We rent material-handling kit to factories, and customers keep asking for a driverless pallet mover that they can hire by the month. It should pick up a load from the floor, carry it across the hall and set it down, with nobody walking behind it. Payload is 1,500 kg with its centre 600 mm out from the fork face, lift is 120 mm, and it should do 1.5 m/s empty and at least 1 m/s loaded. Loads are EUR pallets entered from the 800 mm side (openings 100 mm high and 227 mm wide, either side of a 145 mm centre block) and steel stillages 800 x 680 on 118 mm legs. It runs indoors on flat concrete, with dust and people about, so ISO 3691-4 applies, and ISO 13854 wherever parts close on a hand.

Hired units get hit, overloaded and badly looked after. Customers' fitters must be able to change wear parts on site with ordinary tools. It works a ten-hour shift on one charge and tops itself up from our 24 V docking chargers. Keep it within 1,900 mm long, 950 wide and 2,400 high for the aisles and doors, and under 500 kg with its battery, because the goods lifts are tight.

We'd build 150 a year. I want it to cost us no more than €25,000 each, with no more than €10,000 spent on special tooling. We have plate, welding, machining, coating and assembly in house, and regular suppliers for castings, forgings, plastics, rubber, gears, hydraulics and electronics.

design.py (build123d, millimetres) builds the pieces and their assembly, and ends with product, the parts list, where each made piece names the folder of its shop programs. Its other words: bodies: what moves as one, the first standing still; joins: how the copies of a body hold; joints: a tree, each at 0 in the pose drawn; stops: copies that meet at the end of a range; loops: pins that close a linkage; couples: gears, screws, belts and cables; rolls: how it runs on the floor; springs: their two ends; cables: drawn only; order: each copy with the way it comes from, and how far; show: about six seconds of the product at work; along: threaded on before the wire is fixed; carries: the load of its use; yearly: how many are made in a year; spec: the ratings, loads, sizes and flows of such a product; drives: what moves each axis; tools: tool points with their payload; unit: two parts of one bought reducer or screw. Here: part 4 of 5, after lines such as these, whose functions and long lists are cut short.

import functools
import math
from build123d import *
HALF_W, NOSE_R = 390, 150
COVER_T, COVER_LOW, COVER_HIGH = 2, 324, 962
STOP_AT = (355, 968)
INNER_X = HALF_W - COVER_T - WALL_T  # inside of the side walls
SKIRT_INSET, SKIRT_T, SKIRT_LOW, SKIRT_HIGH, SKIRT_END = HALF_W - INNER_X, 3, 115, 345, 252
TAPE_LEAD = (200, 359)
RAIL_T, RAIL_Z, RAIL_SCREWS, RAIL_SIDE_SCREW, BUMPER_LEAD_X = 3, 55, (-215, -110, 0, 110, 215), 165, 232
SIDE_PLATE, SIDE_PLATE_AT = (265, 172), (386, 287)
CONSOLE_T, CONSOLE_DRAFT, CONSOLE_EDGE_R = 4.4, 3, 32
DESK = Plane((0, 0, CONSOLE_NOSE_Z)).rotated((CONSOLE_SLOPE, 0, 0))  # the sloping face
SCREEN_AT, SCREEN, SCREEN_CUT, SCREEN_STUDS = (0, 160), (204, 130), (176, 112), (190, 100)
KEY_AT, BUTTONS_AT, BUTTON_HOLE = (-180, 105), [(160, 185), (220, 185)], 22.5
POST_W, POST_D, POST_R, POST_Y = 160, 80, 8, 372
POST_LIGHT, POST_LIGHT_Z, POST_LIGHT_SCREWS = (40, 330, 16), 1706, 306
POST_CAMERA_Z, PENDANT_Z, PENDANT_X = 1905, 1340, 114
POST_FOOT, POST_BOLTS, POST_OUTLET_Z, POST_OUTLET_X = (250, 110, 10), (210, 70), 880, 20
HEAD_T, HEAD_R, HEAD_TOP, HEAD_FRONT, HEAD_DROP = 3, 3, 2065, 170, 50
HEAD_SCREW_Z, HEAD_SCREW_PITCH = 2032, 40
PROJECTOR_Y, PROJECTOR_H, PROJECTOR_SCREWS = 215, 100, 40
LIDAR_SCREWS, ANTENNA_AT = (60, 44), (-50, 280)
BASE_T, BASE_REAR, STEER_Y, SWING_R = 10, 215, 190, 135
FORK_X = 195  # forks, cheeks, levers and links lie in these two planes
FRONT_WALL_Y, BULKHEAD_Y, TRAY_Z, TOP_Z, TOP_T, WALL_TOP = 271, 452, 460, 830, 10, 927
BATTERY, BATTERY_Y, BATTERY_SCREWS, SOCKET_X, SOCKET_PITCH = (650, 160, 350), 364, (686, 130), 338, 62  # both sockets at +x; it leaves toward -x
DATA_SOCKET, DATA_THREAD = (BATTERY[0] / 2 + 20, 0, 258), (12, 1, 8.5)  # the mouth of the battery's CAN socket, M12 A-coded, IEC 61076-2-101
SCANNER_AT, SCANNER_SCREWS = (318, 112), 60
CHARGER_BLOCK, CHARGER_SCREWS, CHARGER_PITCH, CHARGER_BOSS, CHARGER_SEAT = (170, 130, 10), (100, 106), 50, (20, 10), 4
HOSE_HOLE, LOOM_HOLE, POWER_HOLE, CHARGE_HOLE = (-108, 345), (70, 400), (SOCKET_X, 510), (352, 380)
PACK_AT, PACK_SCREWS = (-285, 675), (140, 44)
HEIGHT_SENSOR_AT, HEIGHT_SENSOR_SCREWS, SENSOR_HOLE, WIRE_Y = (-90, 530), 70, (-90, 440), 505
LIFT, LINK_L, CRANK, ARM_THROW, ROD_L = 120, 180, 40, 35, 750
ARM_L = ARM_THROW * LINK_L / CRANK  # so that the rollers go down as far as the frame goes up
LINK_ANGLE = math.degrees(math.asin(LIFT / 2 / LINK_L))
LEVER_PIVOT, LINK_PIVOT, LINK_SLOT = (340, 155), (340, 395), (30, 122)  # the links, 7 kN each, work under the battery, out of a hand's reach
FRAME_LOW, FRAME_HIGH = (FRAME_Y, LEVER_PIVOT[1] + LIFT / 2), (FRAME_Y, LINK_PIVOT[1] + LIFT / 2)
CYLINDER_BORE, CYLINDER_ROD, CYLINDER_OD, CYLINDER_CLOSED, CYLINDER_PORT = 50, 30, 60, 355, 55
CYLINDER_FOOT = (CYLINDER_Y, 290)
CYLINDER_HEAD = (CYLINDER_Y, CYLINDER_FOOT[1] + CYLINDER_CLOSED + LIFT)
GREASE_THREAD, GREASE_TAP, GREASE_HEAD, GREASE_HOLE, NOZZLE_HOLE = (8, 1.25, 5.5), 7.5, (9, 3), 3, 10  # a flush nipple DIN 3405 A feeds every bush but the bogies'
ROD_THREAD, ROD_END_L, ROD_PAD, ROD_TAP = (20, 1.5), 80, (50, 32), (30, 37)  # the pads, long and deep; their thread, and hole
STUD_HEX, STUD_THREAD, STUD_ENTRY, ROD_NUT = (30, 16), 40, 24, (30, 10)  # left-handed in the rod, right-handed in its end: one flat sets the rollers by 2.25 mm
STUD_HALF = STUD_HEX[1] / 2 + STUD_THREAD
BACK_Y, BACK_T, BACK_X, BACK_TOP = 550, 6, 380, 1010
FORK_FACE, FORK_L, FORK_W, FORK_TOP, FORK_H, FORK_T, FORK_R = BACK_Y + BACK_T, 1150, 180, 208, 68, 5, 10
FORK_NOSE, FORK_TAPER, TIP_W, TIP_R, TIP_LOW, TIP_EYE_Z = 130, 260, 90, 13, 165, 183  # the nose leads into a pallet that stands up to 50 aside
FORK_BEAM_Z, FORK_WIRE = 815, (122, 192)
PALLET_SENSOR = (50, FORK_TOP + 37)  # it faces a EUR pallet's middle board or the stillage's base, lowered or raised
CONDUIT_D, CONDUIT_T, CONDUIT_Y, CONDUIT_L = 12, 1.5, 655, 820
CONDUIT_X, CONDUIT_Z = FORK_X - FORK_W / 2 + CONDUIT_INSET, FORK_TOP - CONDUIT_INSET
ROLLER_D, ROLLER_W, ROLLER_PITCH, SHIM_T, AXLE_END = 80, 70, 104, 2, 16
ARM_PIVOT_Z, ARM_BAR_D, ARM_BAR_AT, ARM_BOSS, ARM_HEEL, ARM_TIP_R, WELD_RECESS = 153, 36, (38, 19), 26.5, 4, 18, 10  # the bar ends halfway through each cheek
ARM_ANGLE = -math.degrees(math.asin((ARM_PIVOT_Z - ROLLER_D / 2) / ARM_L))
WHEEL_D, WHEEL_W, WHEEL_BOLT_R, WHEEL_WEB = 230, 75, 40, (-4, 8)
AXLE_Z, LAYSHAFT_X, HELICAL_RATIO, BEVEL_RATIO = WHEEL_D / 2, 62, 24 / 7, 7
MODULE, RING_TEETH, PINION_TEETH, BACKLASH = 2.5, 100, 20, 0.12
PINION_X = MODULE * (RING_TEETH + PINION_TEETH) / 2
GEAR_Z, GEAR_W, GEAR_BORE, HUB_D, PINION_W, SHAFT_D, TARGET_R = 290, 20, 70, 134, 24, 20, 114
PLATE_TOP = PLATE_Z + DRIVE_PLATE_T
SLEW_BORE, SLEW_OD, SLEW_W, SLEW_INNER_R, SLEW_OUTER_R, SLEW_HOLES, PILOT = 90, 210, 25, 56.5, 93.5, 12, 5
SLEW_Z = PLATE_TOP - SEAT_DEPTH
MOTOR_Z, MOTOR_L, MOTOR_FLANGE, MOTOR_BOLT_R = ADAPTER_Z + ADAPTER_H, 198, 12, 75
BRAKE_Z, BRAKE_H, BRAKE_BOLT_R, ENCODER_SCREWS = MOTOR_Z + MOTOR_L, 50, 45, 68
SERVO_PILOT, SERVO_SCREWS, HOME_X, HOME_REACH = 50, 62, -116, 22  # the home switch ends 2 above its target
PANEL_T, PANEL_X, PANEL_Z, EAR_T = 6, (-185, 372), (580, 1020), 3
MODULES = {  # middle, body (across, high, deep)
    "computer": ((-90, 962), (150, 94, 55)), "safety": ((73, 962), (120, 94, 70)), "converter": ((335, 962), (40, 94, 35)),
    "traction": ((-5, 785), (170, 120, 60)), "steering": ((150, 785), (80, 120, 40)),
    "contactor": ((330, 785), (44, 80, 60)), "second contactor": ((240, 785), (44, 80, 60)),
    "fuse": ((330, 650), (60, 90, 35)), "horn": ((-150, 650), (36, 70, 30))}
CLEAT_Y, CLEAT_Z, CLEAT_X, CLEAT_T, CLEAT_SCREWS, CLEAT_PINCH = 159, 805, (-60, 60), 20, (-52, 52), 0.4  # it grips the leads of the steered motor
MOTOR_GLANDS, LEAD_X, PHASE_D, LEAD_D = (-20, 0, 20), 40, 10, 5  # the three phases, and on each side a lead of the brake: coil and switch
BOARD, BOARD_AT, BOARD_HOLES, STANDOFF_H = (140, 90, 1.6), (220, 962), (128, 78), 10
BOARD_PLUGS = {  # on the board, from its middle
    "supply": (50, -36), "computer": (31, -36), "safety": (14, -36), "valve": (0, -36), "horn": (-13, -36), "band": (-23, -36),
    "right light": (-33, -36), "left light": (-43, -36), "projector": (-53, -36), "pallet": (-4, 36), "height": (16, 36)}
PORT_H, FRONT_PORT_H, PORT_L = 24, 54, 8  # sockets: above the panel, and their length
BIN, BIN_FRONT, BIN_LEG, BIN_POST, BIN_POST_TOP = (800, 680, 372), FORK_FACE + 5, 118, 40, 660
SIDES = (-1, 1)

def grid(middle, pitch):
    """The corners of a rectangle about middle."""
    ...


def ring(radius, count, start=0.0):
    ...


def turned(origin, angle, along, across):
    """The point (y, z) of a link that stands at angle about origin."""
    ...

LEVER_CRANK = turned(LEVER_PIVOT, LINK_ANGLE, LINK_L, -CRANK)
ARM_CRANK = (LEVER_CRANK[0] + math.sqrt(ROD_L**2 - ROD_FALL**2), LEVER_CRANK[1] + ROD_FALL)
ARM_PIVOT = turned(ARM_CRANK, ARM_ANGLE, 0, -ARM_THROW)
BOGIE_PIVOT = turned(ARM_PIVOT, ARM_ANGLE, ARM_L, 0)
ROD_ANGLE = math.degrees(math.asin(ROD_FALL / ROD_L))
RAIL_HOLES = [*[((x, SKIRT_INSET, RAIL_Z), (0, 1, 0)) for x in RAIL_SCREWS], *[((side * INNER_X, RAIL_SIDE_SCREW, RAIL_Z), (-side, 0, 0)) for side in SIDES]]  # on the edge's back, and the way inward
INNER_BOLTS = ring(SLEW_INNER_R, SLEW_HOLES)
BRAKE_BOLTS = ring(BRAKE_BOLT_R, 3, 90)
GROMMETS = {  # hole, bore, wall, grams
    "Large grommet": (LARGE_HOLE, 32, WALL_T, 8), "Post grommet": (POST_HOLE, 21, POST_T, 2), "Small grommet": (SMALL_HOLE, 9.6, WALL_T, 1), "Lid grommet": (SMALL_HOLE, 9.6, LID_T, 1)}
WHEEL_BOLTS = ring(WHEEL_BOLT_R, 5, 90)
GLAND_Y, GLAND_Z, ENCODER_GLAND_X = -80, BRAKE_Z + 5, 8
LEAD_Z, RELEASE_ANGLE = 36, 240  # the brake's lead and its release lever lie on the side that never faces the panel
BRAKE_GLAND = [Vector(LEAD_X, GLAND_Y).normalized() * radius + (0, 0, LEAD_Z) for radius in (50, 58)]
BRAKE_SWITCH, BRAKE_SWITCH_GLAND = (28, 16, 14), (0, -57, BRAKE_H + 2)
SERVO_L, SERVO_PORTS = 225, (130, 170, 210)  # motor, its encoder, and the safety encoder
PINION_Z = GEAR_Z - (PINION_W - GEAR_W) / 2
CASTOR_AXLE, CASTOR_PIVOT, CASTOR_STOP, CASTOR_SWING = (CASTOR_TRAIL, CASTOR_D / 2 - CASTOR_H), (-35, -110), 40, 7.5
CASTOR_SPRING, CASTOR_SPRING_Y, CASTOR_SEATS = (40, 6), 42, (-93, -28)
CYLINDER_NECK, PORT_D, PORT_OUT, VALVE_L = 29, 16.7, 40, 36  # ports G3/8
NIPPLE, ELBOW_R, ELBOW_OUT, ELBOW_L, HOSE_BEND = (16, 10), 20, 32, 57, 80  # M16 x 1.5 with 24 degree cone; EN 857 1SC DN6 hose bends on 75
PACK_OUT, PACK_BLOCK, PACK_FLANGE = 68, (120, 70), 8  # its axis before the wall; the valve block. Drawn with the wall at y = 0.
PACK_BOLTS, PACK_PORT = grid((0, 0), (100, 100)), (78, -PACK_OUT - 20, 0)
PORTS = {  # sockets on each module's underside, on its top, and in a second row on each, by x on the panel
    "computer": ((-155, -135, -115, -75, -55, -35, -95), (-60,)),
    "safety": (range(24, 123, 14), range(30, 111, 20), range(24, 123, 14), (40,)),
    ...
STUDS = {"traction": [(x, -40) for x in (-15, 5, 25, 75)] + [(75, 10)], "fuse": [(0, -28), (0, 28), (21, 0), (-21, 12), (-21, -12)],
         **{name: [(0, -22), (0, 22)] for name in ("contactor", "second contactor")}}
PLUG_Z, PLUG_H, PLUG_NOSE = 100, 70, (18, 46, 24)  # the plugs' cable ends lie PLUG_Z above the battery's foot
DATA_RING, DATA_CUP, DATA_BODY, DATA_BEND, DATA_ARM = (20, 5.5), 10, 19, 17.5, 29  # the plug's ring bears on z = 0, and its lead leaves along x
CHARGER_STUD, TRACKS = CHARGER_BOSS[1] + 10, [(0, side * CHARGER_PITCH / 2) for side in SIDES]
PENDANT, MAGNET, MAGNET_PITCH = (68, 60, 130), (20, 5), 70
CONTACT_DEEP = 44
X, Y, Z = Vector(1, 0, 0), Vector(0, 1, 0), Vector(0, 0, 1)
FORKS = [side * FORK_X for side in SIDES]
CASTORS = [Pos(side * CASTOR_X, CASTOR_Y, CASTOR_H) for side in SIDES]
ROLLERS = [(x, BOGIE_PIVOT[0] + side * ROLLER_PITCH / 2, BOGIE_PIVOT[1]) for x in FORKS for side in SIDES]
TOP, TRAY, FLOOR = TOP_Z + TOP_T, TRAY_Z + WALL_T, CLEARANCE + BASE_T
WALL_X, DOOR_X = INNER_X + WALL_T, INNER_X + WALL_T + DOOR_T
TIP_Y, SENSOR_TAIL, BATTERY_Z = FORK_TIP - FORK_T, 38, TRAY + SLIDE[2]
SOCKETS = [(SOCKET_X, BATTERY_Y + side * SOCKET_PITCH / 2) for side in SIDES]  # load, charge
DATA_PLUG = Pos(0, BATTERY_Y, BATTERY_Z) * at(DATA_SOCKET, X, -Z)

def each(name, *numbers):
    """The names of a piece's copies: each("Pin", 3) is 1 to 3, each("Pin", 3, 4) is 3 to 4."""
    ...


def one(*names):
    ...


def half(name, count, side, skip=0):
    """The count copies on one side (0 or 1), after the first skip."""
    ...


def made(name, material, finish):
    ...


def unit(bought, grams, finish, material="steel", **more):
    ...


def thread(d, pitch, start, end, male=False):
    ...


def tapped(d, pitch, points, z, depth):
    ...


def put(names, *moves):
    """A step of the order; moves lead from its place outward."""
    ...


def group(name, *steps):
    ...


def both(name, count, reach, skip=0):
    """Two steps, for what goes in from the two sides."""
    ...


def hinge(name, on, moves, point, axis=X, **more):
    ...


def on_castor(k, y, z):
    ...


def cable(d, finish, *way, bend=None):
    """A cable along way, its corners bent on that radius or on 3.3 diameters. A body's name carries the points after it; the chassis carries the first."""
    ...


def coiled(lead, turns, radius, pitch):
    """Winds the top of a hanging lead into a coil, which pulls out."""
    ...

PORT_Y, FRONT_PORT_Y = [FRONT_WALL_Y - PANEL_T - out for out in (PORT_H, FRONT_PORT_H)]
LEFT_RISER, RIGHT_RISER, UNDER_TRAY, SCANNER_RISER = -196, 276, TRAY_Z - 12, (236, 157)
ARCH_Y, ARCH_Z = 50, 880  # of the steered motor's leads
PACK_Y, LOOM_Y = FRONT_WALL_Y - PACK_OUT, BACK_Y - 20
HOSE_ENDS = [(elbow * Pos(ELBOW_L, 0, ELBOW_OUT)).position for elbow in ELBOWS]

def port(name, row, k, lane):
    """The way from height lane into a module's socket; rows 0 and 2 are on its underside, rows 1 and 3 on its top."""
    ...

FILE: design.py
def stud(name, k, y):
    """The way from the plane y onto a module's power terminal."""
    (x, z), (_, _, deep) = MODULES[name]
    u, v = STUDS[name][k]
    return [(x + u, y, z + v), (x + u, FRONT_WALL_Y - PANEL_T - deep - PORT_L, z + v)]


def plug(name, lane, y=222):
    """The way from height lane into a plug on the distribution board."""
    x, z = BOARD_AT[0] + BOARD_PLUGS[name][0], BOARD_AT[1] + BOARD_PLUGS[name][1]
    return [(x, y, lane), (x, y, z), (x, FRONT_WALL_Y - PANEL_T - STANDOFF_H - BOARD[2], z)]


def back(way):
    return way[::-1]


def down_post(x, z):
    """Down the inside of the post, out at its foot and through the panel's window."""
    return [(x, POST_Y, POST_OUTLET_Z + z), (x, PORT_Y - 8, POST_OUTLET_Z + z)]


def under_desk(spot, depth):
    return [DESK.from_local_coords((*spot, -depth - more)) for more in (0, 22)]


def to_scanner(side, riser):
    """Inward from the scanner's plug and up beside the cheek, where its beam doesn't reach."""
    (x, y), out, foot = SCANNER_AT, math.sqrt(0.5), (side * SCANNER_RISER[0], SCANNER_RISER[1])
    plug_at, corner = [(side * (x - reach * out), y + reach * out, FLOOR + 14) for reach in (54, 64)]
    return [plug_at, corner, (*foot, FLOOR + 14), (*foot, UNDER_TRAY), (riser, PORT_Y, UNDER_TRAY)]


def to_servo(k, y):
    """From the plane y into a socket of the steering motor."""
    return [(PINION_X, y, PLATE_TOP + SERVO_PORTS[k]), (PINION_X, STEER_Y - 40, PLATE_TOP + SERVO_PORTS[k])]


def from_key(x, y):
    return under_desk((KEY_AT[0] + x, KEY_AT[1] + y), CONSOLE_T + CONTACT_DEEP)


def arch(x, y):
    """Up through the cleat and over the free arch, toward the steered motor."""
    return [(x, y, ARCH_Z), (x, ARCH_Y, ARCH_Z), (x, ARCH_Y, 780), "drive head"]


def charge_lead(k):
    """From a contact's stud, under the tray and up to the charge plug."""
    side, (y, z), lane = SIDES[k], SIDE_PLATE_AT, UNDER_TRAY
    x, across, (plug_x, plug_y) = -300 - 20 * k, CHARGE_HOLE[1] + side * 6, SOCKETS[1]
    z += side * CHARGER_PITCH / 2
    return [(CHARGER_STUD - WALL_X, y, z), (x, y, z), (x, across, lane), (CHARGE_HOLE[0], across, lane), (CHARGE_HOLE[0], across, BATTERY_Z + 20),
            (plug_x, plug_y + side * 8, BATTERY_Z + 70), (plug_x, plug_y + side * 8, BATTERY_Z + PLUG_Z)]


def data_lead():
    """From the battery's data plug, out beside its power leads and up the panel to the computer."""
    (x, y, z), beside, riser = (DATA_PLUG * Pos(DATA_ARM, 0, DATA_BEND)).position, POWER_HOLE[0] + 10, RIGHT_RISER + 28
    socket = PORTS["computer"][0][6]
    return [(x, y, z), (x, y, POWER_HOLE[1]), (beside, 300, POWER_HOLE[1]), (beside, 225, POWER_HOLE[1]), (beside, 225, 555), (riser, 198, 585), (riser, 198, 800), (riser, 185, 840),
            (socket, 185, 840), (socket, 221, 883), *port("computer", 0, 6, 892)]


def along_fork(side):
    x, z, tail = side * FORK_WIRE[0], FORK_WIRE[1], TIP_Y - SENSOR_TAIL
    return ["fork frame", (side * FORK_X, tail, TIP_EYE_Z), (side * FORK_X, tail - 40, TIP_EYE_Z), (side * CONDUIT_X, CONDUIT_Y + CONDUIT_L + 30, CONDUIT_Z), (side * CONDUIT_X, CONDUIT_Y - 20, CONDUIT_Z),
            (x, CONDUIT_Y - 70, z), (x, LOOM_Y, z)]


def off_fork(k, lane):
    """Up the fork's back, in a hanging loop to the chassis, under the battery and up the panel to the height lane."""
    x, hole, riser = 135 - 7 * k, LOOM_HOLE[0] + 7 - 7 * k, RIGHT_RISER + 7 + 7 * k
    return [(x, LOOM_Y, 700 - 7 * k), (x - 50, LOOM_Y, 700 - 7 * k), (x - 50, LOOM_Y, 640), "chassis", (hole, 490, 440), (hole, 490, LOOM_HOLE[1]), (hole, 400, LOOM_HOLE[1]), (hole, 320 - 7 * k, UNDER_TRAY),
            (riser, 320 - 7 * k, UNDER_TRAY), (riser, 198, UNDER_TRAY), (riser, 198, lane)]


def bogie(k):
    """Builds one side's bogie."""
    steps = []
    for n in (2 * k + 1, 2 * k + 2):
        bearings = [[f"Roller bearing {ring}-{2 * n - 1 + end}" for ring in ("inner", "outer")] for end in (0, 1)]
        steps.append(group(f"roller {n}", put(f"Load roller-{n}"), put(bearings[0], -30 * X), put(f"Roller axle-{n}", 110 * X), put(bearings[1], 40 * X),
                           put(f"Roller shim-{2 * n - 1}", -30 * X), put(f"Roller shim-{2 * n}", 30 * X)))
    plates, bushes = half("Bogie plate", 2, k), half("Bogie bush", 2, k)
    return [*steps, group(f"bogie {k + 1}", put(plates[0]), put(bushes[0], -20 * X), put(f"@roller {2 * k + 1}", 40 * X), put(f"@roller {2 * k + 2}", 40 * X),
                          put(plates[1], 30 * X), put(bushes[1], 20 * X))]


def arm(k):
    """Welds one side's roller arm, and pins its bogie and push rod to it."""
    side, cheeks, bushes = SIDES[k], half("Arm cheek", 2, k), half("Short bush", 2, k, 4)
    cranks, along, rod_way = half("Arm crank", 2, k), *[Vector(0, *turned((0, 0), angle, 1, 0)) for angle in (ARM_ANGLE, ROD_ANGLE)]
    return [*bogie(k), group(f"stud {k + 1}", put(f"Rod stud-{k + 1}"), put(f"Left-hand nut-{k + 1}", -50 * rod_way), put(f"Rod nut-{k + 1}", 50 * rod_way)),
            group(f"rod {k + 1}", put(f"Push rod-{k + 1}"), put(f"@stud {k + 1}", 50 * rod_way), put(f"Rod end-{k + 1}", 50 * rod_way), put([f"Rod bush-{k + 1}", f"Rod bush-{k + 3}"], 40 * X)),
            group(f"arm {k + 1}", put(f"Arm bar-{k + 1}"), put(cranks[0], -70 * X), put(cranks[1], 70 * X), put(cheeks[0], -30 * X), put(cheeks[1], 30 * X), put(bushes[0], -25 * X), put(bushes[1], 25 * X),
                  put(f"@rod {k + 1}", 60 * Z), put(f"Rod pin-{k + 3}", side * 110 * X), put(f"Keeper screw-{k + 3}", -60 * along), put(f"Grease nipple-{k + 3}", side * 60 * X),
                  put(f"@bogie {k + 1}", -90 * Z), put(f"Bogie pin-{k + 1}", side * 150 * X), put(f"Circlip-{k + 7}", -side * 20 * X))]


def pressed(bushes, seats):
    return [[bush, seat, "press"] for bush, seat in zip(bushes, seats)]


def welded(names, *others):
    """MAG fillet welds."""
    return [[name, other, "weld"] for name in names for other in others]


S235, S355, DC01, CRMO = "mild steel S235", "structural steel S355", "steel DC01", "alloy steel 42CrMo4"
DARK, GREY, GREEN = "#2b3036 paint", "#5d6170 paint", "#19e654 plastic"
GEARBOX = "helical-bevel wheel gearbox 24:1, 320 N m, oil bath, taper roller bearings and lip seals"
TRACTION_MOTOR = "permanent-magnet traction motor 24 V 1.5 kW, 3000 rpm, 4.8 N m, 14 N m peak, IP54"
STEERING_MOTOR = "servo gear motor 24 V 200 W with encoder, multi-turn absolute safety encoder and planetary gearbox 50:1"
BRAKE = "spring-applied brake 12 N m, 24 V 25 W, bore 20, 103 x 50, flange, with lockable hand release and a microswitch that reports it released"
SLEWING = "sealed crossed roller slewing bearing 90 x 210 x 25, twelve holes on 113 and on 187, static 76.8 kN"
CYLINDER = "lift cylinder 50/30, stroke 120, with side ports G3/8 and 25 mm eyes, 180 bar"
POWER_PACK = "gear pump block 4.7 l/min, 120 bar, with check and relief valves, flow regulator, 24 V lowering valve and a knob for lowering by hand"
CASTOR = "spring-loaded swivel castor 100 x 40 polyurethane, top plate 100 x 80, trail 40, preload 670 N, 75 N/mm, travel 10, 300 kg"
DRIVE_WHEEL = "drive wheel 230 x 75, polyurethane on cast iron, five holes"
CHARGING_PLATE = "two-pole charging contact 60 A, copper strips with M6 studs in an insulating block"
DATA_CONNECTOR = "angled plug of a moulded CAN lead, M12 A-coded, five poles"
PROJECTOR = "red ring floor projector 24 V 12 W"
TOUCH_SCREEN = "touch screen 8 inch, 24 V 7 W, on four studs"
HAND_CONTROL = "hand control pendant 24 V with joystick and enabling button"
STOP_BUTTON = "emergency stop button 22 mm with twist release and a block of two opening contacts, 24 V 2 A"
KEY_SWITCH = "key switch 22 mm for off, automatic and manual, with its contact block, 24 V 6 A"
PUSH_BUTTON = "flush push button 22 mm for start or reset, with its contact block, 24 V 2 A"
SCREWS = {  # all go in with medium thread locker, but for those of covers, doors and battery
    "ISO4762 M3x6": ["Board"], "ISO4762 M4x8": ["Encoder", "Module", "Cable arm"], "ISO4762 M5x25": ["Cylinder pin"], "ISO4762 M5x30": ["Cleat"], "ISO4762 M5x60": ["Brake"], "ISO4762 M6x12": ["Panel", "Pump", "Target"],
    "ISO4762 M6x16": ["Battery"], "ISO4762 M6x20": ["Steering motor", "Pack"], "ISO4762 M8x20": ["Pinion"], "ISO4762 M8x25": ["Motor"], "ISO4762 M8x30": ["Slewing", "Castor"],
    "ISO4762 M8x100": ["Gearbox"], "ISO4762 M10x20": ["Post"], "ISO4762 M10x25": ["Wheel"], "ISO4762 M12x35": ["Plate"], "ISO7380 M4x8": ["Head", "Bumper"], "ISO7380 M4x10": ["Light"],
    "ISO7380 M5x8": ["Cover", "Lid", "Wire"], "ISO7380 M5x10": ["Height sensor", "Strap", "Lidar", "Projector", "Guard", "Pinion guard", "Bracket", "Console", "Charger"],
    "ISO7380 M5x12": ["Skirt", "Gap cover"], "ISO7380 M5x16": ["Scanner"], "ISO7380 M6x16": ["Keeper"], "ISO10642 M5x12": ["Slide"], "ISO10642 M5x16": ["Arm pin"]}
MADE = [
    (S235, DARK, ["Deck", "Cheek", "Chassis beam", "Bumper plate", "Bumper rail", "Castor shelf", "Bulkhead", "Cylinder foot lug", "Battery tray", "Front wall", "Top plate", "Link lug", "Side wall",
                  "Skirt", "Foot guard", "Console bracket", "Cable arm", "Drive plate", "Fork conduit", "Gap cover"]),
    (S355, DARK, ["Fork back", "Fork rib", "Fork beam", "Cylinder head lug", "Fork blade", "Fork tip", "Pivot block", "Lever plate", "Lever tube", "Upper link", "Push rod", "Rod end",
                  "Arm bar", "Arm cheek", "Arm crank", "Bogie plate"]),
    (S235, GREY, ["Post", "Post foot"]), (S235, "black paint", ["Post head"]), (DC01, "#e6ebee paint", ["Front cover", "Hatch"]), (DC01, DARK, ["Battery door", "Rear lid", "Pinion guard"]),
    (CRMO, "nickel", ["Link pin", "Lever pin", "Frame pin", "Bogie pin", "Cylinder pin", "Rod pin", "Arm pin"]), (CRMO, "blackened steel", ["Ring gear", "Steering pinion", "Roller axle"]),
    ("steel C45", "zinc steel", ["Link spacer", "Pivot spacer", "Gear hub", "Pinion washer"]), ("acetal (POM)", "black plastic", ["Battery slide", "Cable cleat"]),
    ("aluminium 6061-T6", "aluminium", ["Motor adapter"]), ("aluminium 5052-H32", "aluminium", ["Electrical panel"]), (DC01, "zinc steel", ["Castor shim"]), ("rubber EPDM", "black rubber", ["Gap flap"]),
    ("aluminium 5052-H32", "#f2c500 paint", ["Release plate"]), ("aluminium 5052-H32", "#a9c9c0 paint", ["Warning plate"]), ("aluminium 5052-H32", "#d4d6d6 paint", ["Data plate"]),
    ("ABS", "#17191d plastic", ["Console"]), ("acrylic", GREEN, ["Light band"]), ("FR4", "green", ["Distribution board"])]
SWITCH_THREAD, SWITCH_RING = [thread(22, 1.5, (0, 0, 0), (0, 0, -12), True)], tapped(22, 1.5, [(0, 0)], 0, 12)
BUSH_LOOK = "tin-plated steel"
SIDE_NAMES = list(enumerate(("left", "right")))
LEVER_WAY = Vector(0, *turned((0, 0), LINK_ANGLE, 1, 0))
SIGNAL, RED, BLACK, ORANGE = "grey plastic", "red rubber", "black rubber", "orange rubber"
SET_DOWN = FORK_TOP - BIN_LEG - 1  # the lowering that stands the stillage on the floor


def lowered(depth):
    tilt = ARM_ANGLE + math.degrees(math.asin((ARM_PIVOT_Z - depth - ROLLER_D / 2) / ARM_L))
    return {"move": {"lift": -depth, "left bogie": tilt, "right bogie": tilt}, "seconds": 0.4, "steady": True}


product = {
    "name": "Driverless low-lift pallet mover",
    "yearly": 150,
    "pieces": {
        **{name: entry for material, finish, names in MADE for piece in names for name, entry in made(piece, material, finish).items()},
        **{f"{use} screw": {"bought": size} for size, uses in SCREWS.items() for use in uses},
        "Screen nut": {"bought": "ISO4032 M4"}, "Charger nut": {"bought": "ISO4032 M6"}, "Rod nut": {"bought": "ISO4035 M20x1.5"}, "Magnet": {"bought": "MAGNET 20x5"},
        **{f"{use} nut": {"bought": "CLINCH M5"} for use in ("Lid", "Skirt", "Bracket", "Cleat", "Hatch")}, **{name: {"bought": "ISO2338 10x24"} for name in ("Stop pin", "Plate dowel")},
        "Rod stud": unit("left and right-hand adjusting stud M20 x 1.5 x 96 with hexagon 30, 8.8", 270, "zinc steel", threads=[
            thread(*ROD_THREAD, (0, 0, side * STUD_HEX[1] / 2), (0, 0, side * STUD_HALF), True) | {"left": side < 0} for side in SIDES]),
        "Left-hand nut": unit("thin hexagon nut ISO 8675 M20 x 1.5, left-hand", 36, "zinc steel", threads=[thread(*ROD_THREAD, (0, 0, 0), (0, 0, ROD_NUT[1])) | {"left": True}]),
        "Grease nipple": unit("flush funnel grease nipple M8, DIN 3405 A", 3, "zinc steel", threads=[thread(*GREASE_THREAD[:2], (0, 0, 0), (0, 0, -GREASE_THREAD[2]), True)]),
        "Door stud": unit("slotted shoulder screw DIN 923 M5 x 2.5", 3.5, "blackened steel", threads=[thread(5, 0.8, (0, 0, 0), (0, 0, -7), True)]),
        "Door screw": unit("knurled thumb screw M5 x 10, low, head 20 x 4", 10.8, "stainless steel", "stainless steel 303", threads=[thread(5, 0.8, (0, 0, 0), (0, 0, -10), True)]),
        "Access plug": unit("closed rubber grommet for a 30 mm hole in 6 mm plate", 5, "black rubber", "rubber", flexible=True),
        **{name: unit(f"open rubber grommet for a {hole} mm hole in {wall} mm plate", grams, "black rubber", "rubber", flexible=True) for name, (hole, _, wall, grams) in GROMMETS.items()},
        "Roller shim": unit("shim ring 20 x 28 x 2, steel, DIN 988", 5, "bright steel"),
        "Circlip": unit("shaft circlip DIN 471 20 x 1.2, groove 19 x 1.3", 1.3, "blackened steel", "spring steel", flexible=True),
        "Lever circlip": unit("shaft circlip DIN 471 25 x 1.2, groove 23.9 x 1.3", 1.9, "blackened steel", "spring steel", flexible=True),
        "Key": unit("parallel key DIN6885 A 6 x 6 x 20, steel C45", 5, "bright steel"),
        "Standoff": unit("hexagon standoff M3 x 10, male stud 6", 2, "brass", "brass", threads=[thread(3, 0.5, (0, 0, 0), (0, 0, -6), True), *tapped(3, 0.5, [(0, 0)], STANDOFF_H, 7)]),
        "Long bush": unit("wrapped steel bush 20 x 23 x 20, POM-lined, with grease pockets", 15, BUSH_LOOK),
        "Short bush": unit("wrapped steel bush 25 x 28 x 20, POM-lined, with grease pockets", 19, BUSH_LOOK),
        "Bogie bush": unit("wrapped composite bush 20 x 23 x 10", 7, BUSH_LOOK),
        "Rod bush": unit("wrapped steel bush 25 x 28 x 30, POM-lined, with grease pockets", 28, BUSH_LOOK),
        "Roller bearing inner": unit("ball bearing 6204-2RS, 20 x 47 x 14", 36, "ground steel"),
        "Roller bearing outer": unit("ball bearing 6204-2RS, 20 x 47 x 14", 70, "ground steel"),
        "Load roller": unit("load roller 80 x 70, polyurethane on a steel core bored for 6204 bearings, 600 kg", 750, "#25211f rubber"),
        "Castor plate": unit(CASTOR, 700, "zinc steel"), "Castor fork": unit(CASTOR, 1300, "zinc steel"), "Castor arm": unit(CASTOR, 780, "zinc steel"),
        "Castor spring": unit(CASTOR, 150, "blackened steel", "spring steel"), "Castor wheel": unit(CASTOR, 850, "#25211f rubber"),
        "Slewing outer ring": unit(SLEWING, 2900, "ground steel"), "Slewing inner ring": unit(SLEWING, 2000, "ground steel"),
        "Gearbox case": unit(GEARBOX, 11000, "#46586b paint", "cast iron", threads=tapped(8, 1.25, INNER_BOLTS, GEAR_Z, 18)),
        "Gearbox input": unit(GEARBOX, 650, "ground steel"), "Gearbox layshaft": unit(GEARBOX, 1100, "ground steel"),
        "Gearbox output": unit(GEARBOX, 3100, "ground steel", threads=[thread(10, 1.5, (WHEEL_WEB[1], y, z), (WHEEL_WEB[1] + 16, y, z)) for y, z in WHEEL_BOLTS]),
        "Wheel centre": unit(DRIVE_WHEEL, 5000, "grey paint", "cast iron"), "Drive tyre": unit(DRIVE_WHEEL, 1350, "#8a3b1e rubber", "polyurethane"),
        "Traction stator": unit(TRACTION_MOTOR, 8000, "black paint", "aluminium", threads=tapped(5, 0.8, BRAKE_BOLTS, MOTOR_L, 14)), "Traction rotor": unit(TRACTION_MOTOR, 3500, "bright steel"),
        "Brake body": unit(BRAKE, 2050, "zinc steel", threads=tapped(4, 0.7, [(side * ENCODER_SCREWS / 2, 0) for side in SIDES], BRAKE_H, 8)), "Brake disc": unit(BRAKE, 180, "black linings"),
        "Traction encoder": unit("hollow-shaft safety encoder PL d, 1024 lines, two separate outputs, bore 10", 180, "aluminium", "aluminium"),
        "Steering motor": unit(STEERING_MOTOR, 2500, "black paint", "aluminium"),
        "Steering shaft": unit(STEERING_MOTOR, 370, "bright steel", threads=tapped(8, 1.25, [(0, 0)], PINION_Z - PLATE_TOP + 1, -20)),
        "Home switch": unit("inductive switch M12, 4 mm range, 24 V", 30, "nickel", "brass", threads=[thread(12, 1, (0, 0, 0), (0, 0, -HOME_REACH), True)]),
        "Tip sensor": unit("photoelectric sensor M18, 24 V", 60, "nickel", "brass", threads=[thread(18, 1, (0, 0, 0), (0, 0, -FORK_T), True)]),
        "Pallet sensor": unit("photoelectric sensor M18, 24 V, background suppression, 0 to 100 mm, set to 30", 60, "nickel", "brass", threads=[thread(18, 1, (0, 0, 0), (0, 0, -BACK_T), True)]),
        "Cylinder barrel": unit(CYLINDER, 3500, "black paint", threads=[thread(PORT_D, 1.337, (-PORT_OUT, 0, CYLINDER_PORT), (12 - PORT_OUT, 0, CYLINDER_PORT))]),
        "Cylinder rod": unit(CYLINDER, 2400, "chrome"),
        "Burst valve": unit("hose-burst valve G3/8 with nipple M16 x 1.5", 100, "zinc steel",
                            threads=[thread(PORT_D, 1.337, (0, 0, 0), (0, 0, -10), True), thread(NIPPLE[0], 1.5, (0, 0, VALVE_L - 12), (0, 0, VALVE_L), True)]),
        "Hose elbow": unit("swaged 90 degree hose end DN6 with swivel nut M16 x 1.5, 225 bar", 85, "zinc steel", threads=tapped(NIPPLE[0], 1.5, [(0, 0)], 0, NIPPLE[1])),
        "Pump block": unit(POWER_PACK, 3000, "aluminium", "aluminium", threads=[
            *tapped(6, 1, [(x, y - PACK_OUT) for x, y in PACK_BOLTS], PACK_BLOCK[1] / 2, PACK_BLOCK[1]), thread(NIPPLE[0], 1.5, (PACK_PORT[0] - 12, *PACK_PORT[1:]), PACK_PORT, True)]),
        "Oil tank": unit("power pack tank 1.5 l with filler, breather and oil", 1700, "white plastic", "HDPE"), "Pump motor": unit("DC pump motor 24 V 1.2 kW with start solenoid", 5000, "black paint"),
        "Navigation computer": unit("fanless navigation computer 24 V 25 W with Ethernet, CAN and Wi-Fi", 1000, "black anodised aluminium", "aluminium"),
        "Safety controller": unit("two-channel safety controller PL d, 24 V 8 W, with encoder inputs, STO outputs and force-guided relay outputs", 600, "yellow plastic", "PC"),
        "Converter": unit("isolated DC converter 24 V to 24 V, 240 W, with constant-current limit and remote on and off", 350, "aluminium", "aluminium"),
        "Traction drive": unit("traction motor controller 24 V, 80 A, 220 A peak, CAN, with two-channel STO and a key input that precharges it", 1400, "black plastic", "aluminium"),
        "Steering drive": unit("servo drive 24 V, 12 A, 35 A peak, CAN, with two-channel STO and a key input that precharges it", 450, "blue anodised aluminium", "aluminium"),
        "Contactor": unit("DC contactor 200 A with mirror contact, coil 24 V 8 W", 520, "#d8c9a0 plastic", "bakelite"),
        "Main fuse": unit("covered fuse box 32 V with bolt-down fuses: main 160 A, control 15 A, steering 40 A", 240, "black plastic", "bakelite"),
        "Horn": unit("sounder 24 V 3 W", 100, "black plastic", "ABS"),
        "Battery": unit("lithium iron phosphate battery 24 V 180 Ah with management and protection board, shunt, thermistors, isolated CAN socket, a load socket and a fused charge socket that is dead off the charger",
                        57600, "#38506b paint", threads=[thread(*DATA_THREAD[:2], DATA_SOCKET, Vector(DATA_SOCKET) - (DATA_THREAD[2] + 2, 0, 0))]),
        "Data plug": unit(DATA_CONNECTOR, 9.4, "black plastic", "PA6"),
        "Data plug ring": unit(DATA_CONNECTOR, 13.5, "nickel", "brass", threads=[thread(*DATA_THREAD[:2], (0, 0, 0), (0, 0, -DATA_THREAD[2]), True)]),
        "Battery plug": unit("keyed two-pole battery plug 175 A", 200, "red plastic", "PC"),
        "Charging block": unit(CHARGING_PLATE, 190, "black plastic", "PA6"),
        "Charging strip": unit(CHARGING_PLATE, 215, "copper", "copper", threads=[thread(6, 1, (0, 0, -CHARGER_BOSS[1]), (0, 0, -CHARGER_STUD), True)]),
        "Scanner": unit("safety laser scanner 275 degrees, 24 V 4 W", 670, "black plastic", "aluminium", threads=tapped(5, 0.8, ring(SCANNER_SCREWS / 2, 4, 45), 0, -10)),
        "Height sensor": unit("draw-wire encoder 500 mm, 24 V, 0 to 10 V", 180, "blue anodised aluminium", "aluminium"),
        "Earthing strap": unit("conductive rubber earthing strap", 5, "#c8c8c8 rubber", "rubber"),
        "Lidar": unit("navigation lidar 360 degrees, 24 V 8 W, Ethernet", 800, "black plastic", "aluminium", threads=tapped(5, 0.8, grid((0, 0), LIDAR_SCREWS), 0, -9)),
        "Ring projector": unit(PROJECTOR, 450, "black paint", "aluminium", threads=tapped(5, 0.8, [(side * PROJECTOR_SCREWS / 2, 0) for side in SIDES], 0, 9)),
        "Projector lens": unit(PROJECTOR, 80, "#ff5a30 plastic", "PC"),
        "Antenna": unit("Wi-Fi stub antenna, M8 stud", 20, "black plastic", "ABS", threads=[thread(8, 0.75, (0, 0, 0), (0, 0, -6), True)]),
        "Post camera": unit("obstacle camera M20, powered over Ethernet, 2 W", 50, "black plastic", "aluminium", threads=[thread(20, 1, (0, 0, 0), (0, 0, -26), True)]),
        "Post light": unit("LED light bar green 330 mm, 24 V 5 W", 170, GREEN, "PC"),
        "Hand control": unit(HAND_CONTROL, 300, "#f08a3c plastic", "ABS"), "Hand control keys": unit(HAND_CONTROL, 60, "#2e3026 plastic", "ABS"),
        "LED tape": unit("potted self-adhesive LED tape green, 24 V 15 W", 110, GREEN, "polyurethane"),
        "Bumper strip": unit("pressure-sensitive safety edge 30 x 15 on its aluminium carrier, two-channel", 520, "black rubber", "rubber EPDM",
                             threads=[thread(4, 0.7, spot, Vector(spot) - Vector(way) * 6) for spot, way in RAIL_HOLES]),
        "Screen": unit(TOUCH_SCREEN, 520, "black plastic", "ABS", threads=[thread(4, 0.7, (x, y, 0), (x, y, -10), True) for x, y in grid((0, 0), SCREEN_STUDS)]),
        "Screen glass": unit(TOUCH_SCREEN, 100, "#9fb0ad plastic", "glass"),
        "Stop button": unit(STOP_BUTTON, 35, "#c0281e plastic", "PA6", threads=SWITCH_THREAD), "Stop contacts": unit(STOP_BUTTON, 30, "yellow plastic", "PA6", threads=SWITCH_RING),
        "Key switch": unit(KEY_SWITCH, 60, "nickel", "zinc", threads=SWITCH_THREAD), "Key contacts": unit(KEY_SWITCH, 30, "grey plastic", "PA6", threads=SWITCH_RING),
        "Push button": unit(PUSH_BUTTON, 25, "nickel", "zinc", threads=SWITCH_THREAD), "Button contacts": unit(PUSH_BUTTON, 30, "grey plastic", "PA6", threads=SWITCH_RING),
        "Stillage": unit("steel stillage 800 x 680, corrugated, with stacking legs", 35000, "#1b3f6b paint", prop=True)},
    "bodies": {
        "chassis": [],
        "drive head": [*one("Slewing inner ring", "Ring gear", "Gear hub", "Motor adapter", "Gearbox case", "Traction stator", "Brake body", "Traction encoder"),
                       *each("Gearbox screw", SLEW_HOLES), *each("Motor screw", 4), *each("Brake screw", 3), *each("Encoder screw", 2), "Stop pin-3", "Target screw-1"],
        "pinion": [*one("Steering shaft", "Steering pinion", "Pinion washer", "Pinion screw"), "Key-3"],
        "drive wheel": [*one("Gearbox output", "Wheel centre", "Drive tyre"), *each("Wheel screw", 5)],
        "layshaft": one("Gearbox layshaft"),
        "motor shaft": [*one("Traction rotor", "Gearbox input", "Brake disc"), *each("Key", 2)],
        "cylinder": one("Cylinder barrel", "Burst valve", "Hose elbow"),
        "cylinder rod": one("Cylinder rod"),
        "lever": [*each("Lever plate", 4), "Lever tube-1", *each("Short bush", 4), *each("Link pin", 2), *each("Circlip", 2), *each("Rod pin", 2), *each("Keeper screw", 2), *each("Pivot spacer", 4),
                  *each("Grease nipple", 2), *each("Grease nipple", 5, 6)],
        "fork frame": [*one("Fork back", "Fork beam", "Pallet sensor", "Wire screw", "Stillage"), *each("Fork conduit", 2), *each("Fork rib", 4), *each("Cylinder head lug", 2), *each("Fork blade", 2), *each("Fork tip", 2), *each("Pivot block", 4),
                       *each("Tip sensor", 2), *each("Small grommet", 2, 3), *each("Frame pin", 2), *each("Circlip", 5, 6), *each("Link spacer", 4), *each("Arm pin", 2), *each("Arm pin screw", 4), "Cylinder pin-2", "Cylinder pin screw-2",
                       *each("Lever pin", 2), *each("Lever circlip", 2), *each("Grease nipple", 9, 16), *one("Gap cover", "Gap flap"), *each("Gap cover screw", 4)],
        **{f"{side} {body}": names for k, side in SIDE_NAMES for body, names in {
            "castor": [f"Castor fork-{k + 1}", f"Castor spring-{k + 1}"],
            "castor arm": [f"Castor arm-{k + 1}"],
            "castor wheel": [f"Castor wheel-{k + 1}"],
            "link": [f"Upper link-{k + 1}", f"Long bush-{k + 3}", f"Long bush-{k + 5}"],
            "rod": [f"Push rod-{k + 1}", f"Rod end-{k + 1}", f"Rod stud-{k + 1}", f"Rod nut-{k + 1}", f"Left-hand nut-{k + 1}", f"Rod bush-{k + 1}", f"Rod bush-{k + 3}"],
            "arm": [f"Arm bar-{k + 1}", *half("Arm cheek", 2, k), *half("Arm crank", 2, k), *half("Short bush", 2, k, 4), f"Rod pin-{k + 3}", f"Keeper screw-{k + 3}", f"Bogie pin-{k + 1}", f"Circlip-{k + 7}",
                    f"Grease nipple-{k + 3}"],
            "bogie": [*half("Bogie plate", 2, k), *half("Bogie bush", 2, k), *half("Roller axle", 2, k), *half("Roller bearing inner", 4, k), *half("Roller shim", 4, k)]}.items()},
        **{f"roller {n + 1}": [f"Load roller-{n + 1}", *half("Roller bearing outer", 2, n)] for n in range(4)}},
    "joins": [
        *welded(each("Cheek", 2), *one("Deck", "Chassis beam", "Bumper plate")),
        *welded(one("Deck", "Chassis beam", "Battery tray", "Top plate") + each("Cylinder foot lug", 2), "Bulkhead-1"),
        *welded(one("Battery tray", "Top plate"), "Front wall-1"),
        *welded(each("Link lug", 4), "Deck-1"),
        *welded(each("Side wall", 2), *one("Bulkhead", "Battery tray", "Front wall", "Top plate", "Bumper plate")),
        *welded(each("Fork rib", 4) + each("Fork blade", 2) + each("Cylinder head lug", 2) + one("Fork beam"), "Fork back-1"),
        *welded(each("Fork rib", 2, 3) + each("Cylinder head lug", 2), "Fork beam-1"),
        *welded(each("Lever plate", 4), "Lever tube-1"),
        *welded(one("Post"), "Post foot-1"),
        *welded(one("Bumper rail"), "Bumper plate-1"),
        *[join for k, _ in SIDE_NAMES for join in (
            *welded([f"Cheek-{k + 1}", f"Side wall-{k + 1}"], f"Castor shelf-{k + 1}"),
            *welded([*half("Fork rib", 2, k), *half("Pivot block", 2, k), f"Fork tip-{k + 1}", f"Fork conduit-{k + 1}"], f"Fork blade-{k + 1}"),
            *welded(half("Arm cheek", 2, k) + half("Arm crank", 2, k), f"Arm bar-{k + 1}"),  # the cranks from both sides; each cheek in its recess, with a leg as long as that is deep
            *[[axle, plate, "press"] for axle in half("Roller axle", 2, k) for plate in half("Bogie plate", 2, k)],
            ["Stillage-1", f"Fork blade-{k + 1}", "rests"])],
        *pressed(each("Long bush", 6), each("Cheek", 2) + 2 * each("Upper link", 2)),
        *pressed(each("Rod bush", 4), each("Push rod", 2) + each("Rod end", 2)),

        *pressed(each("Short bush", 8), each("Lever plate", 4) + each("Arm cheek", 4)),
        *pressed(each("Bogie bush", 4), each("Bogie plate", 4)),
        *pressed(each("Stop pin", 3), one("Drive plate", "Drive plate", "Ring gear")),
        *pressed(each("Plate dowel", 2), 2 * one("Deck")),
        *pressed(each("Roller bearing outer", 8), sorted(2 * each("Load roller", 4))),
        *pressed(each("Link pin", 4) + each("Lever pin", 2) + each("Frame pin", 2) + each("Bogie pin", 2),
                 ["Lever plate-1", "Lever plate-4", "Link lug-1", "Link lug-4", *2 * ["Fork rib-1", "Fork rib-4"], "Arm cheek-1", "Arm cheek-4"]),
        *pressed(each("Battery plug", 2), 2 * one("Battery")),  # plugged in by hand and held by their contacts' springs
        *pressed(each("Lid nut", 4) + each("Skirt nut", 4) + each("Bracket nut", 4) + each("Cleat nut", 2) + each("Hatch nut", 2),  # clinched
                 4 * one("Rear lid") + 4 * one("Skirt") + sorted(2 * each("Console bracket", 2)) + 2 * one("Cable arm") + 2 * one("Front cover")),
        *[[clip, pin, "snap"] for clip, pin in zip(each("Circlip", 8) + each("Lever circlip", 2), each("Link pin", 4) + each("Frame pin", 2) + each("Bogie pin", 2) + each("Lever pin", 2))],
        ["LED tape-1", "Skirt-1", "glue"], ["Light band-1", "LED tape-1", "glue"], ["Warning plate-1", "Skirt-1", "glue"], ["Data plate-1", "Side wall-2", "glue"], ["Release plate-1", "Front cover-1", "glue"], ["Gap flap-1", "Gap cover-1", "glue"],
        *[[magnet, other, how] for magnet in each("Magnet", 2) for other, how in (("Hand control-1", "glue"), ("Post-1", "magnet"))]],
    "joints": [
        hinge("steering", "chassis", "drive head", (0, STEER_Y, SLEW_Z), Z, range=[-90, 90]),
        hinge("pinion", "chassis", "pinion", (PINION_X, STEER_Y, GEAR_Z), Z),
        hinge("traction", "drive head", "drive wheel", (0, STEER_Y, AXLE_Z)),
        hinge("layshaft", "drive head", "layshaft", (LAYSHAFT_X, STEER_Y, 230), Z),
        hinge("motor shaft", "drive head", "motor shaft", (0, STEER_Y, MOTOR_Z), Z),
        hinge("cylinder foot", "chassis", "cylinder", (0, *CYLINDER_FOOT)),
        {"name": "lift", "type": "slide", "on": "cylinder", "moves": "cylinder rod", "at": [0, *CYLINDER_HEAD], "axis": list(Z), "range": [-LIFT, 0]},
        hinge("lever", "chassis", "lever", (0, *LEVER_PIVOT)),
        hinge("fork pivot", "lever", "fork frame", (0, *FRAME_LOW)),
        *[joint for k, side in SIDE_NAMES for joint in (
            hinge(f"{side} castor", "chassis", f"{side} castor", CASTORS[k].position, Z),
            hinge(f"{side} castor arm", f"{side} castor", f"{side} castor arm", on_castor(k, *CASTOR_PIVOT), range=[0, CASTOR_SWING]),
            hinge(f"{side} castor wheel", f"{side} castor arm", f"{side} castor wheel", on_castor(k, *CASTOR_AXLE)),
            hinge(f"{side} link", "chassis", f"{side} link", (FORKS[k], *LINK_PIVOT)),
            hinge(f"{side} rod", "lever", f"{side} rod", (FORKS[k], *LEVER_CRANK)),
            hinge(f"{side} arm", "fork frame", f"{side} arm", (FORKS[k], *ARM_PIVOT)),
            hinge(f"{side} bogie", f"{side} arm", f"{side} bogie", (FORKS[k], *BOGIE_PIVOT), range=[-50, 10], holds_by="load"))],
        *[hinge(f"roller {n + 1}", f"{SIDE_NAMES[n // 2][1]} bogie", f"roller {n + 1}", roller) for n, roller in enumerate(ROLLERS)]],
    "loops": [
        {"between": ["cylinder rod", "fork frame"], "at": [0, *CYLINDER_HEAD], "axis": list(X)},
        *[{"between": [f"{side} link", "fork frame"], "at": [FORKS[k], *FRAME_HIGH], "axis": list(X)} for k, side in SIDE_NAMES],
        *[{"between": [f"{side} rod", f"{side} arm"], "at": [FORKS[k], *ARM_CRANK], "axis": list(X)} for k, side in SIDE_NAMES]],
    "stops": [*[{"joint": f"{side} castor arm", "at": end, "between": [f"Castor arm-{k + 1}", f"Castor fork-{k + 1}"]} for k, side in SIDE_NAMES for end in (0, CASTOR_SWING)],
              *[{"joint": "lift", "at": end, "between": one("Cylinder rod", "Cylinder barrel")} for end in (-LIFT, 0)]],
    "couples": [
        {"follows": "pinion", "drive": "steering", "ratio": -RING_TEETH / PINION_TEETH, "between": one("Steering pinion", "Ring gear")},
        {"follows": "layshaft", "drive": "traction", "ratio": -BEVEL_RATIO, "between": one("Gearbox layshaft", "Gearbox output"), "unit": True},
        {"follows": "motor shaft", "drive": "layshaft", "ratio": -HELICAL_RATIO, "between": one("Gearbox input", "Gearbox layshaft"), "unit": True}],
    # The drive wheel is rigid in the chassis and the castors give way, so its load grows with the payload: 2.2 kN empty, 4.8 kN laden.
    # The castors are shimmed until their arms just leave the rebound stops. Reset at every 2 mm of tyre wear, they leave the wheel 1.9 and 4.4 kN at least; the tyre is renewed at 10 mm.
    "springs": [{"copy": f"Castor spring-{k + 1}", "from": [f"{side} castor arm", on_castor(k, CASTOR_SPRING_Y, CASTOR_SEATS[0])],
                 "to": [f"{side} castor", on_castor(k, CASTOR_SPRING_Y, CASTOR_SEATS[1])]} for k, side in SIDE_NAMES],
    "rolls": {"along": [0, -1, 0], "driven_by": "traction", "wheels": [
        ["traction", "Drive tyre-1"], *[[f"{side} castor wheel", f"Castor wheel-{k + 1}"] for k, side in SIDE_NAMES], *[[f"roller {n}", f"Load roller-{n}"] for n in range(1, 5)]]},
    "drives": [
        {"joint": "traction", "by": one("Traction stator", "Traction rotor"), "rated": 105, "peak": 300, "speed": 750, "brake": True},  # 4.8 N m x 24 x 0.92; 1.5 m/s; the brake gives 2.5 kN, 13% of the laden weight
        {"joint": "steering", "by": one("Steering motor", "Steering shaft"), "rated": 135, "peak": 270, "speed": 72},  # 0.64 N m x 250 x 0.85
        {"joint": "lift", "by": one("Cylinder barrel", "Cylinder rod"), "rated": 19600, "peak": 23500, "speed": 40, "brake": True}],  # 100 and 120 bar; its brake is the check valve
    "tools": [{"on": "Fork blade-1", "at": [0, FORK_FACE + 600, FORK_TOP], "payload_kg": 1500}],
    "carries": [{"on": each("Fork blade", 2), "newtons": 14700}],
    "spec": {"grams": 388000 + 35000, "volts": 24, "run_hours": 10},
    # Rail 1, battery 24 V, 160 A fuse, through two contactors in series: traction drive (220 A peak) to the motor's three phases, pump motor (70 A), and by a 40 A fuse the steering drive (35 A peak).
    # Rail 2, by a 15 A fuse and the key: both drives' key inputs, which keep their logic alive and precharge them before the contactors close.
    # Rail 3, by the same fuse through the converter, which the key turns on, 24 V 10 A, to the distribution board: computer (lidar, camera, screen, antenna),
    #   safety controller (scanners, safety encoders, home switch, tip sensors, hand control, contactor coils, brake), and the board's switched outputs: lowering valve, the pump's start solenoid,
    #   horn, light band, projector, and each post light alone, which flashes for a turn to its side.
    #   Its branches have fast fuses: computer 3 A, safety controller 4 A, coils 2 A, lamps and horn 3 A. Each switch limits its current and shuts off when hot, so a shorted lamp leaves the rail up.
    # Rails 4 and 5, on the board, 3.3 V and 5 V, 0.5 A each: its controller and CAN, and the switches' gates. Pallet and height sensors end on the board.
    # The battery reports charge, current, cell voltages, temperatures and the voltage at its charge socket to the computer over CAN, and warns before it cuts off. It takes charge when the computer asks.
    # The computer compares the wheel's turns with the lidar's way: it stops the truck on a skid, calls for the castors to be reset as the tyre wears, and refuses loads once that is overdue.
    # Each drive reads its motor's encoder. The safety controller reads speed, direction and steering angle from the two safety encoders, and checks straight ahead by the home switch.
    #   By these it picks the scanners' fields, and allows 0.3 m/s at most with the forks first or under the hand control, whose enabling button it reads too.
    # The safety controller alone feeds the brake's coil, through two relay contacts in series; it feeds the hydraulic coils only while lifting or lowering is called for.
    # It reads both contacts of the brake's microswitch, by a lead of their own. Unless the brake has applied whenever its coil is off, traction STO stays dropped: a locked hand release bars driving.
    # A scanner or tip sensor: the drive brakes, then traction STO and brake drop; the contactors stay shut and the steering holds its angle.
    # A stop button, the bumper or a fault: both STOs, the brake's coil, the hydraulic coils and both contactors, one on each channel, drop at once. Their mirror contacts are checked before a restart.
    "cables": [
        # Power
        cable(10, RED, (SOCKET_X, SOCKETS[0][1] - 12, BATTERY_Z + PLUG_Z), (SOCKET_X, SOCKETS[0][1] - 12, POWER_HOLE[1] + 8), (SOCKET_X, 175, POWER_HOLE[1] + 8), *stud("fuse", 0, 175)),
        cable(10, BLACK, (SOCKET_X, SOCKETS[0][1] + 12, BATTERY_Z + PLUG_Z), (SOCKET_X, SOCKETS[0][1] + 12, POWER_HOLE[1] - 8), (SOCKET_X, 140, POWER_HOLE[1] - 8), (SOCKET_X, 140, 745), *stud("traction", 3, 160)),
        cable(10, RED, *back(stud("fuse", 1, 160)), *stud("contactor", 0, 160)),
        cable(10, RED, *back(stud("contactor", 1, 160)), *stud("second contactor", 1, 160)),
        cable(10, RED, *back(stud("second contactor", 0, 160)), *stud("traction", 4, 160)),
        cable(10, RED, *back(stud("second contactor", 0, 123)), (240, 123, 930), (PACK_AT[0], PACK_Y - 80, 930), (PACK_AT[0], PACK_Y - 80, PACK_AT[1] + 190)),
        cable(10, BLACK, *back(stud("traction", 3, 145)), (110, 145, 830), (110, 145, 950), (PACK_AT[0] + 20, PACK_Y, 950), (PACK_AT[0] + 20, PACK_Y, PACK_AT[1] + 220)),
        *[cable(8, colour, *charge_lead(k)) for k, colour in enumerate((BLACK, RED))],
        cable(5, RED, *back(stud("second contactor", 0, 178)), *stud("fuse", 3, 178)),
        cable(5, RED, *back(stud("fuse", 4, 178)), (230, 178, 690), *port("steering", 0, 3, 690)),
        cable(5, BLACK, *back(stud("traction", 3, 178)), (100, 178, 690), *port("steering", 0, 0, 690)),
        cable(5, RED, *back(stud("fuse", 2, 190)), (368, 190, 880), *port("converter", 0, 2, 880)),
        cable(5, BLACK, *back(stud("traction", 3, 172)), (95, 172, 780), (95, 172, 850), (349, 172, 850), *port("converter", 0, 2, 870)),
        cable(4, RED, *from_key(-5, -8), (-140, 140, 975), (372, 140, 975), (372, 182, 720), *stud("fuse", 2, 182)),
        cable(4, RED, *from_key(-5, 8), (-140, 172, 990), (-45, 190, 930), (-45, 190, 872), *port("traction", 1, 1, 872)),
        cable(4, RED, *back(port("traction", 1, 4, 868)), *port("steering", 1, 0, 868)),
        cable(4, SIGNAL, *from_key(5, -8), (-130, 150, 985), (335, 150, 985), (335, 150, 892), *port("converter", 0, 1, 892)),
        cable(6, RED, *back(port("converter", 0, 0, 880)), *plug("supply", 880)),
        # Motors. Phase and brake leads arch free from the cleat to their glands: 440 mm, of which full lock takes 330.
        *[cable(PHASE_D, ORANGE, *back(stud("traction", k, CLEAT_Y - PHASE_D / 2)), *arch(x, CLEAT_Y - PHASE_D / 2), (x, STEER_Y + GLAND_Y, 630), (x, STEER_Y + GLAND_Y, GLAND_Z))
          for k, x in enumerate(MOTOR_GLANDS)],
        cable(LEAD_D, BLACK, *back(port("safety", 2, 1, 880)), (LEAD_X, 191, 850), (LEAD_X, 191, 760), (LEAD_X, CLEAT_Y - LEAD_D / 2, 760), *arch(LEAD_X, CLEAT_Y - LEAD_D / 2),
              (LEAD_X, STEER_Y + GLAND_Y, 660), (LEAD_X, STEER_Y + GLAND_Y, BRAKE_Z + LEAD_Z), BRAKE_GLAND[1] + (0, STEER_Y, BRAKE_Z)),
        *[cable(5, SIGNAL, *back(socket), (x, 180, 875), (x, 180, 740), "drive head", (side * ENCODER_GLAND_X, STEER_Y, z), (side * ENCODER_GLAND_X, STEER_Y, BRAKE_Z + BRAKE_H + 40))
          for socket, x, z, side in ((port("traction", 1, 0, 875), -70, 695, -1), (port("safety", 2, 0, 875), -56, 705, 1))],
        *[cable(6, colour, *back(port("steering", 0, k + 1, 660 - 20 * k)), (PINION_X, y, 660 - 20 * k), *to_servo(k, y)) for k, (y, colour) in enumerate(((99, ORANGE), (112, SIGNAL)))],
        # Safety circuit
        cable(6, SIGNAL, *back(port("safety", 2, 5, 874)), (204, FRONT_PORT_Y, 874), (204, FRONT_PORT_Y, 620), (PINION_X, 125, 600), *to_servo(2, 125)),
        cable(LEAD_D, SIGNAL, *back(port("safety", 3, 0, 1052)), (0, FRONT_PORT_Y, 1052), (0, FRONT_PORT_Y, 915), (-LEAD_X, 191, 830), (-LEAD_X, 191, 760), (-LEAD_X, CLEAT_Y - LEAD_D / 2, 760),
              *arch(-LEAD_X, CLEAT_Y - LEAD_D / 2), *[Vector(BRAKE_SWITCH_GLAND) + (x, STEER_Y + y, BRAKE_Z + z) for x, y, z in ((-LEAD_X, -25, 65), (0, 0, 30), (0, 0, 0))]),  # the brake's microswitch
        cable(4, SIGNAL, (HOME_X, STEER_Y, PLATE_TOP + SENSOR_TAIL), (HOME_X, STEER_Y, 420), (-140, STEER_Y, 600), (-140, 182, 892), (66, 182, 892), *port("safety", 2, 3, 892)),
        cable(5, SIGNAL, *back(port("safety", 2, 2, 884)), *port("traction", 1, 5, 878)),
        cable(5, SIGNAL, *back(port("safety", 2, 4, 882)), *port("steering", 1, 1, 882)),
        *[cable(5, SIGNAL, *back(port("safety", 1, 3 + k, 1042 - 7 * k)), (x, 188, 1042 - 7 * k), (x, 188, 856), *port(name, 1, 0, 856)) for k, (name, x) in enumerate((("contactor", 305), ("second contactor", 228)))],
        cable(6, SIGNAL, *to_scanner(-1, LEFT_RISER), (LEFT_RISER, PORT_Y, 868), *port("safety", 0, 2, 868)),
        cable(6, SIGNAL, *to_scanner(1, RIGHT_RISER), (RIGHT_RISER, PORT_Y, 868), *port("safety", 0, 6, 868)),
        cable(4, SIGNAL, (BUMPER_LEAD_X, SKIRT_INSET + 8, RAIL_Z), (BUMPER_LEAD_X, 140, RAIL_Z), (BUMPER_LEAD_X, 140, UNDER_TRAY + 6), (RIGHT_RISER - 8, 232, UNDER_TRAY + 6), (RIGHT_RISER - 8, 232, 878),
              *port("safety", 0, 5, 878)),
        cable(5, SIGNAL, (CONTACT_DEEP + COVER_T - HALF_W, *STOP_AT), (-320, *STOP_AT), (-320, STOP_AT[0], 925), (-320, 250, 925), (LEFT_RISER, 250, 925), (LEFT_RISER, 250, 876), *port("safety", 0, 3, 876)),
        cable(5, SIGNAL, (HALF_W - CONTACT_DEEP - COVER_T, *STOP_AT), (322, *STOP_AT), (322, STOP_AT[0], 928), (378, 300, 928), (378, 225, 928), (378, 225, 862), *port("safety", 0, 4, 862)),
        cable(5, SIGNAL, *from_key(5, 8), (-130, 190, 1008), (-20, 205, 1036), *port("safety", 1, 0, 1036)),
        *[cable(5, SIGNAL, *under_desk(spot, CONSOLE_T + CONTACT_DEEP), *port("safety", 1, k + 1, 1049)) for k, spot in enumerate(BUTTONS_AT)],
        coiled(cable(4, BLACK, (PENDANT_X, POST_Y, PENDANT_Z - PENDANT[2] / 2), (PENDANT_X, POST_Y, 884), (PENDANT_X, 305, 884), (38, 305, 884), *port("safety", 0, 1, 884)), 18, 13, 8),
        cable(4, SIGNAL, *along_fork(-1), (135, LOOM_Y, FORK_WIRE[1]), *off_fork(0, 886), *port("safety", 2, 6, 886)),
        cable(4, SIGNAL, *along_fork(1), *off_fork(1, 892), *port("safety", 2, 7, 892)),
        # Control
        cable(6, SIGNAL, *back(plug("computer", 884)), *port("computer", 0, 5, 884)),
        cable(6, SIGNAL, *data_lead()),
        cable(5, SIGNAL, *back(plug("safety", 888)), *port("safety", 0, 7, 888)),
        cable(5, SIGNAL, *back(port("computer", 0, 4, 888)), *port("safety", 0, 0, 888)),
        cable(5, SIGNAL, *back(port("computer", 0, 3, 878)), *port("traction", 1, 2, 878)),
        cable(5, SIGNAL, *back(port("traction", 1, 3, 872)), *port("steering", 1, 2, 872)),
        cable(4, SIGNAL, *back(plug("horn", 864)), *port("horn", 1, 0, 864)),
        cable(5, SIGNAL, *back(plug("valve", 868, 200)), (LEFT_RISER, 200, 868), (LEFT_RISER, 70, 868), (PACK_AT[0] - 25, 70, 800), (PACK_AT[0] - 25, 70, PACK_AT[1]), (PACK_AT[0] - 25, FRONT_WALL_Y - 172, PACK_AT[1])),
        cable(4, SIGNAL, *back(plug("valve", 899, 184)), (-150, 184, 899), (-190, PACK_Y - 74, 899), (-215, PACK_Y - 74, PACK_AT[1] + 160), (PACK_AT[0] + 22, PACK_Y - 74, PACK_AT[1] + 160)),
        cable(4, SIGNAL, (-INNER_X, *TAPE_LEAD), (-330, *TAPE_LEAD), (-330, TAPE_LEAD[0], UNDER_TRAY + 6), (LEFT_RISER, 228, UNDER_TRAY + 6), (LEFT_RISER, 228, 860), *plug("band", 860)),
        cable(6, SIGNAL, *under_desk(SCREEN_AT, 32), *port("computer", 1, 0, 1044)),
        cable(5, SIGNAL, (0, POST_Y, HEAD_TOP), (0, POST_Y, 2000), (-25, POST_Y, 1940), *down_post(-25, -3), *port("computer", 0, 0, POST_OUTLET_Z - 3)),
        cable(5, SIGNAL, (0, POST_Y - POST_D / 2 + 26, POST_CAMERA_Z), (0, POST_Y + 15, POST_CAMERA_Z), (-15, POST_Y, 1800), *down_post(-15, -3), *port("computer", 0, 1, POST_OUTLET_Z - 3)),
        cable(3, BLACK, (*ANTENNA_AT, HEAD_TOP - 6), (*ANTENNA_AT, HEAD_SCREW_Z), (-4, ANTENNA_AT[1] + 20, HEAD_SCREW_Z), (-4, 352, HEAD_SCREW_Z), (-20, 352, 1980), (-20, POST_Y, 1850),
              *down_post(-20, 5), *port("computer", 0, 2, POST_OUTLET_Z + 5)),
        cable(5, SIGNAL, (3, PROJECTOR_Y + 35, HEAD_SCREW_Z), (3, 360, HEAD_SCREW_Z), (20, POST_Y, 1940), *down_post(20, 5), *plug("projector", POST_OUTLET_Z + 5)),
        *[cable(4, SIGNAL, (side * POST_W / 2, POST_Y, POST_LIGHT_Z), (20 + side * 5, POST_Y, POST_LIGHT_Z), *down_post(20 + side * 5, -3), *plug(f"{name} light", POST_OUTLET_Z - 3))
          for side, (_, name) in zip(SIDES, SIDE_NAMES)],
        cable(4, SIGNAL, "fork frame", (PALLET_SENSOR[0], BACK_Y - SENSOR_TAIL, PALLET_SENSOR[1]), (PALLET_SENSOR[0], 492, PALLET_SENSOR[1]), (121, 492, PALLET_SENSOR[1]), (121, LOOM_Y, 320),
              *off_fork(2, 964), *plug("pallet", 964, 198)),
        cable(4, SIGNAL, (SENSOR_HOLE[0], WIRE_Y, HEIGHT_SENSOR_AT[1] - 36), (SENSOR_HOLE[0], WIRE_Y, SENSOR_HOLE[1]), (SENSOR_HOLE[0], 310, SENSOR_HOLE[1]), (LEFT_RISER + 8, 310, UNDER_TRAY),
              (LEFT_RISER + 8, 215, UNDER_TRAY), (LEFT_RISER + 8, 215, 856), (LEFT_RISER + 40, 176, 905), *plug("height", 905, 176)),
        cable(1, "steel", (HEIGHT_SENSOR_AT[0], WIRE_Y, HEIGHT_SENSOR_AT[1] + 36), "fork frame", (HEIGHT_SENSOR_AT[0], WIRE_Y, FORK_BEAM_Z - 2.75)),  # the height sensor's draw wire
        cable(12, BLACK, "cylinder", HOSE_ENDS[0], "chassis", (HOSE_HOLE[0], 400, HOSE_HOLE[1]), (HOSE_ENDS[1].X, HOSE_ENDS[1].Y, 400), HOSE_ENDS[1], bend=HOSE_BEND)],  # the pressure hose
    "order": [
        # Weldments and units that are built aside
        *arm(0), *arm(1),
        group("lever", put("Lever tube-1"), put("Lever plate-2", -90 * X), put("Lever plate-1", -50 * X), put("Lever plate-3", 90 * X), put("Lever plate-4", 50 * X),
              put(["Short bush-1", "Short bush-3"], -25 * X, 60 * Z), put(["Short bush-2", "Short bush-4"], 25 * X, 60 * Z)),
        group("linkage", put("@lever"), put("@arm 1", 80 * Y), put("@arm 2", 80 * Y), *both("Rod pin", 1, 90), put(each("Keeper screw", 2), 60 * LEVER_WAY), *both("Grease nipple", 1, 30)),
        *[group(f"blade {k + 1}", put(f"Fork blade-{k + 1}"), put(f"Fork conduit-{k + 1}", -80 * Z), put([*half("Pivot block", 2, k), f"Fork tip-{k + 1}"], -80 * Z)) for k, _ in SIDE_NAMES],
        *[group(f"link {k + 1}", put(f"Upper link-{k + 1}"), put([f"Long bush-{k + 3}", f"Long bush-{k + 5}"], 30 * X)) for k, _ in SIDE_NAMES],
        group("cylinder", put(one("Cylinder barrel", "Cylinder rod")), put("Burst valve-1", -30 * X), put("Hose elbow-1", -30 * X)),
        group("fork frame", put("Fork back-1"), put(each("Fork rib", 2, 3), -300 * Y), put(["Fork rib-1", "Fork rib-4"], -300 * Y), put("Fork beam-1", -100 * Y), put(each("Cylinder head lug", 2), -100 * Y),
              put("@blade 1", 300 * Y), put("@blade 2", 300 * Y)),
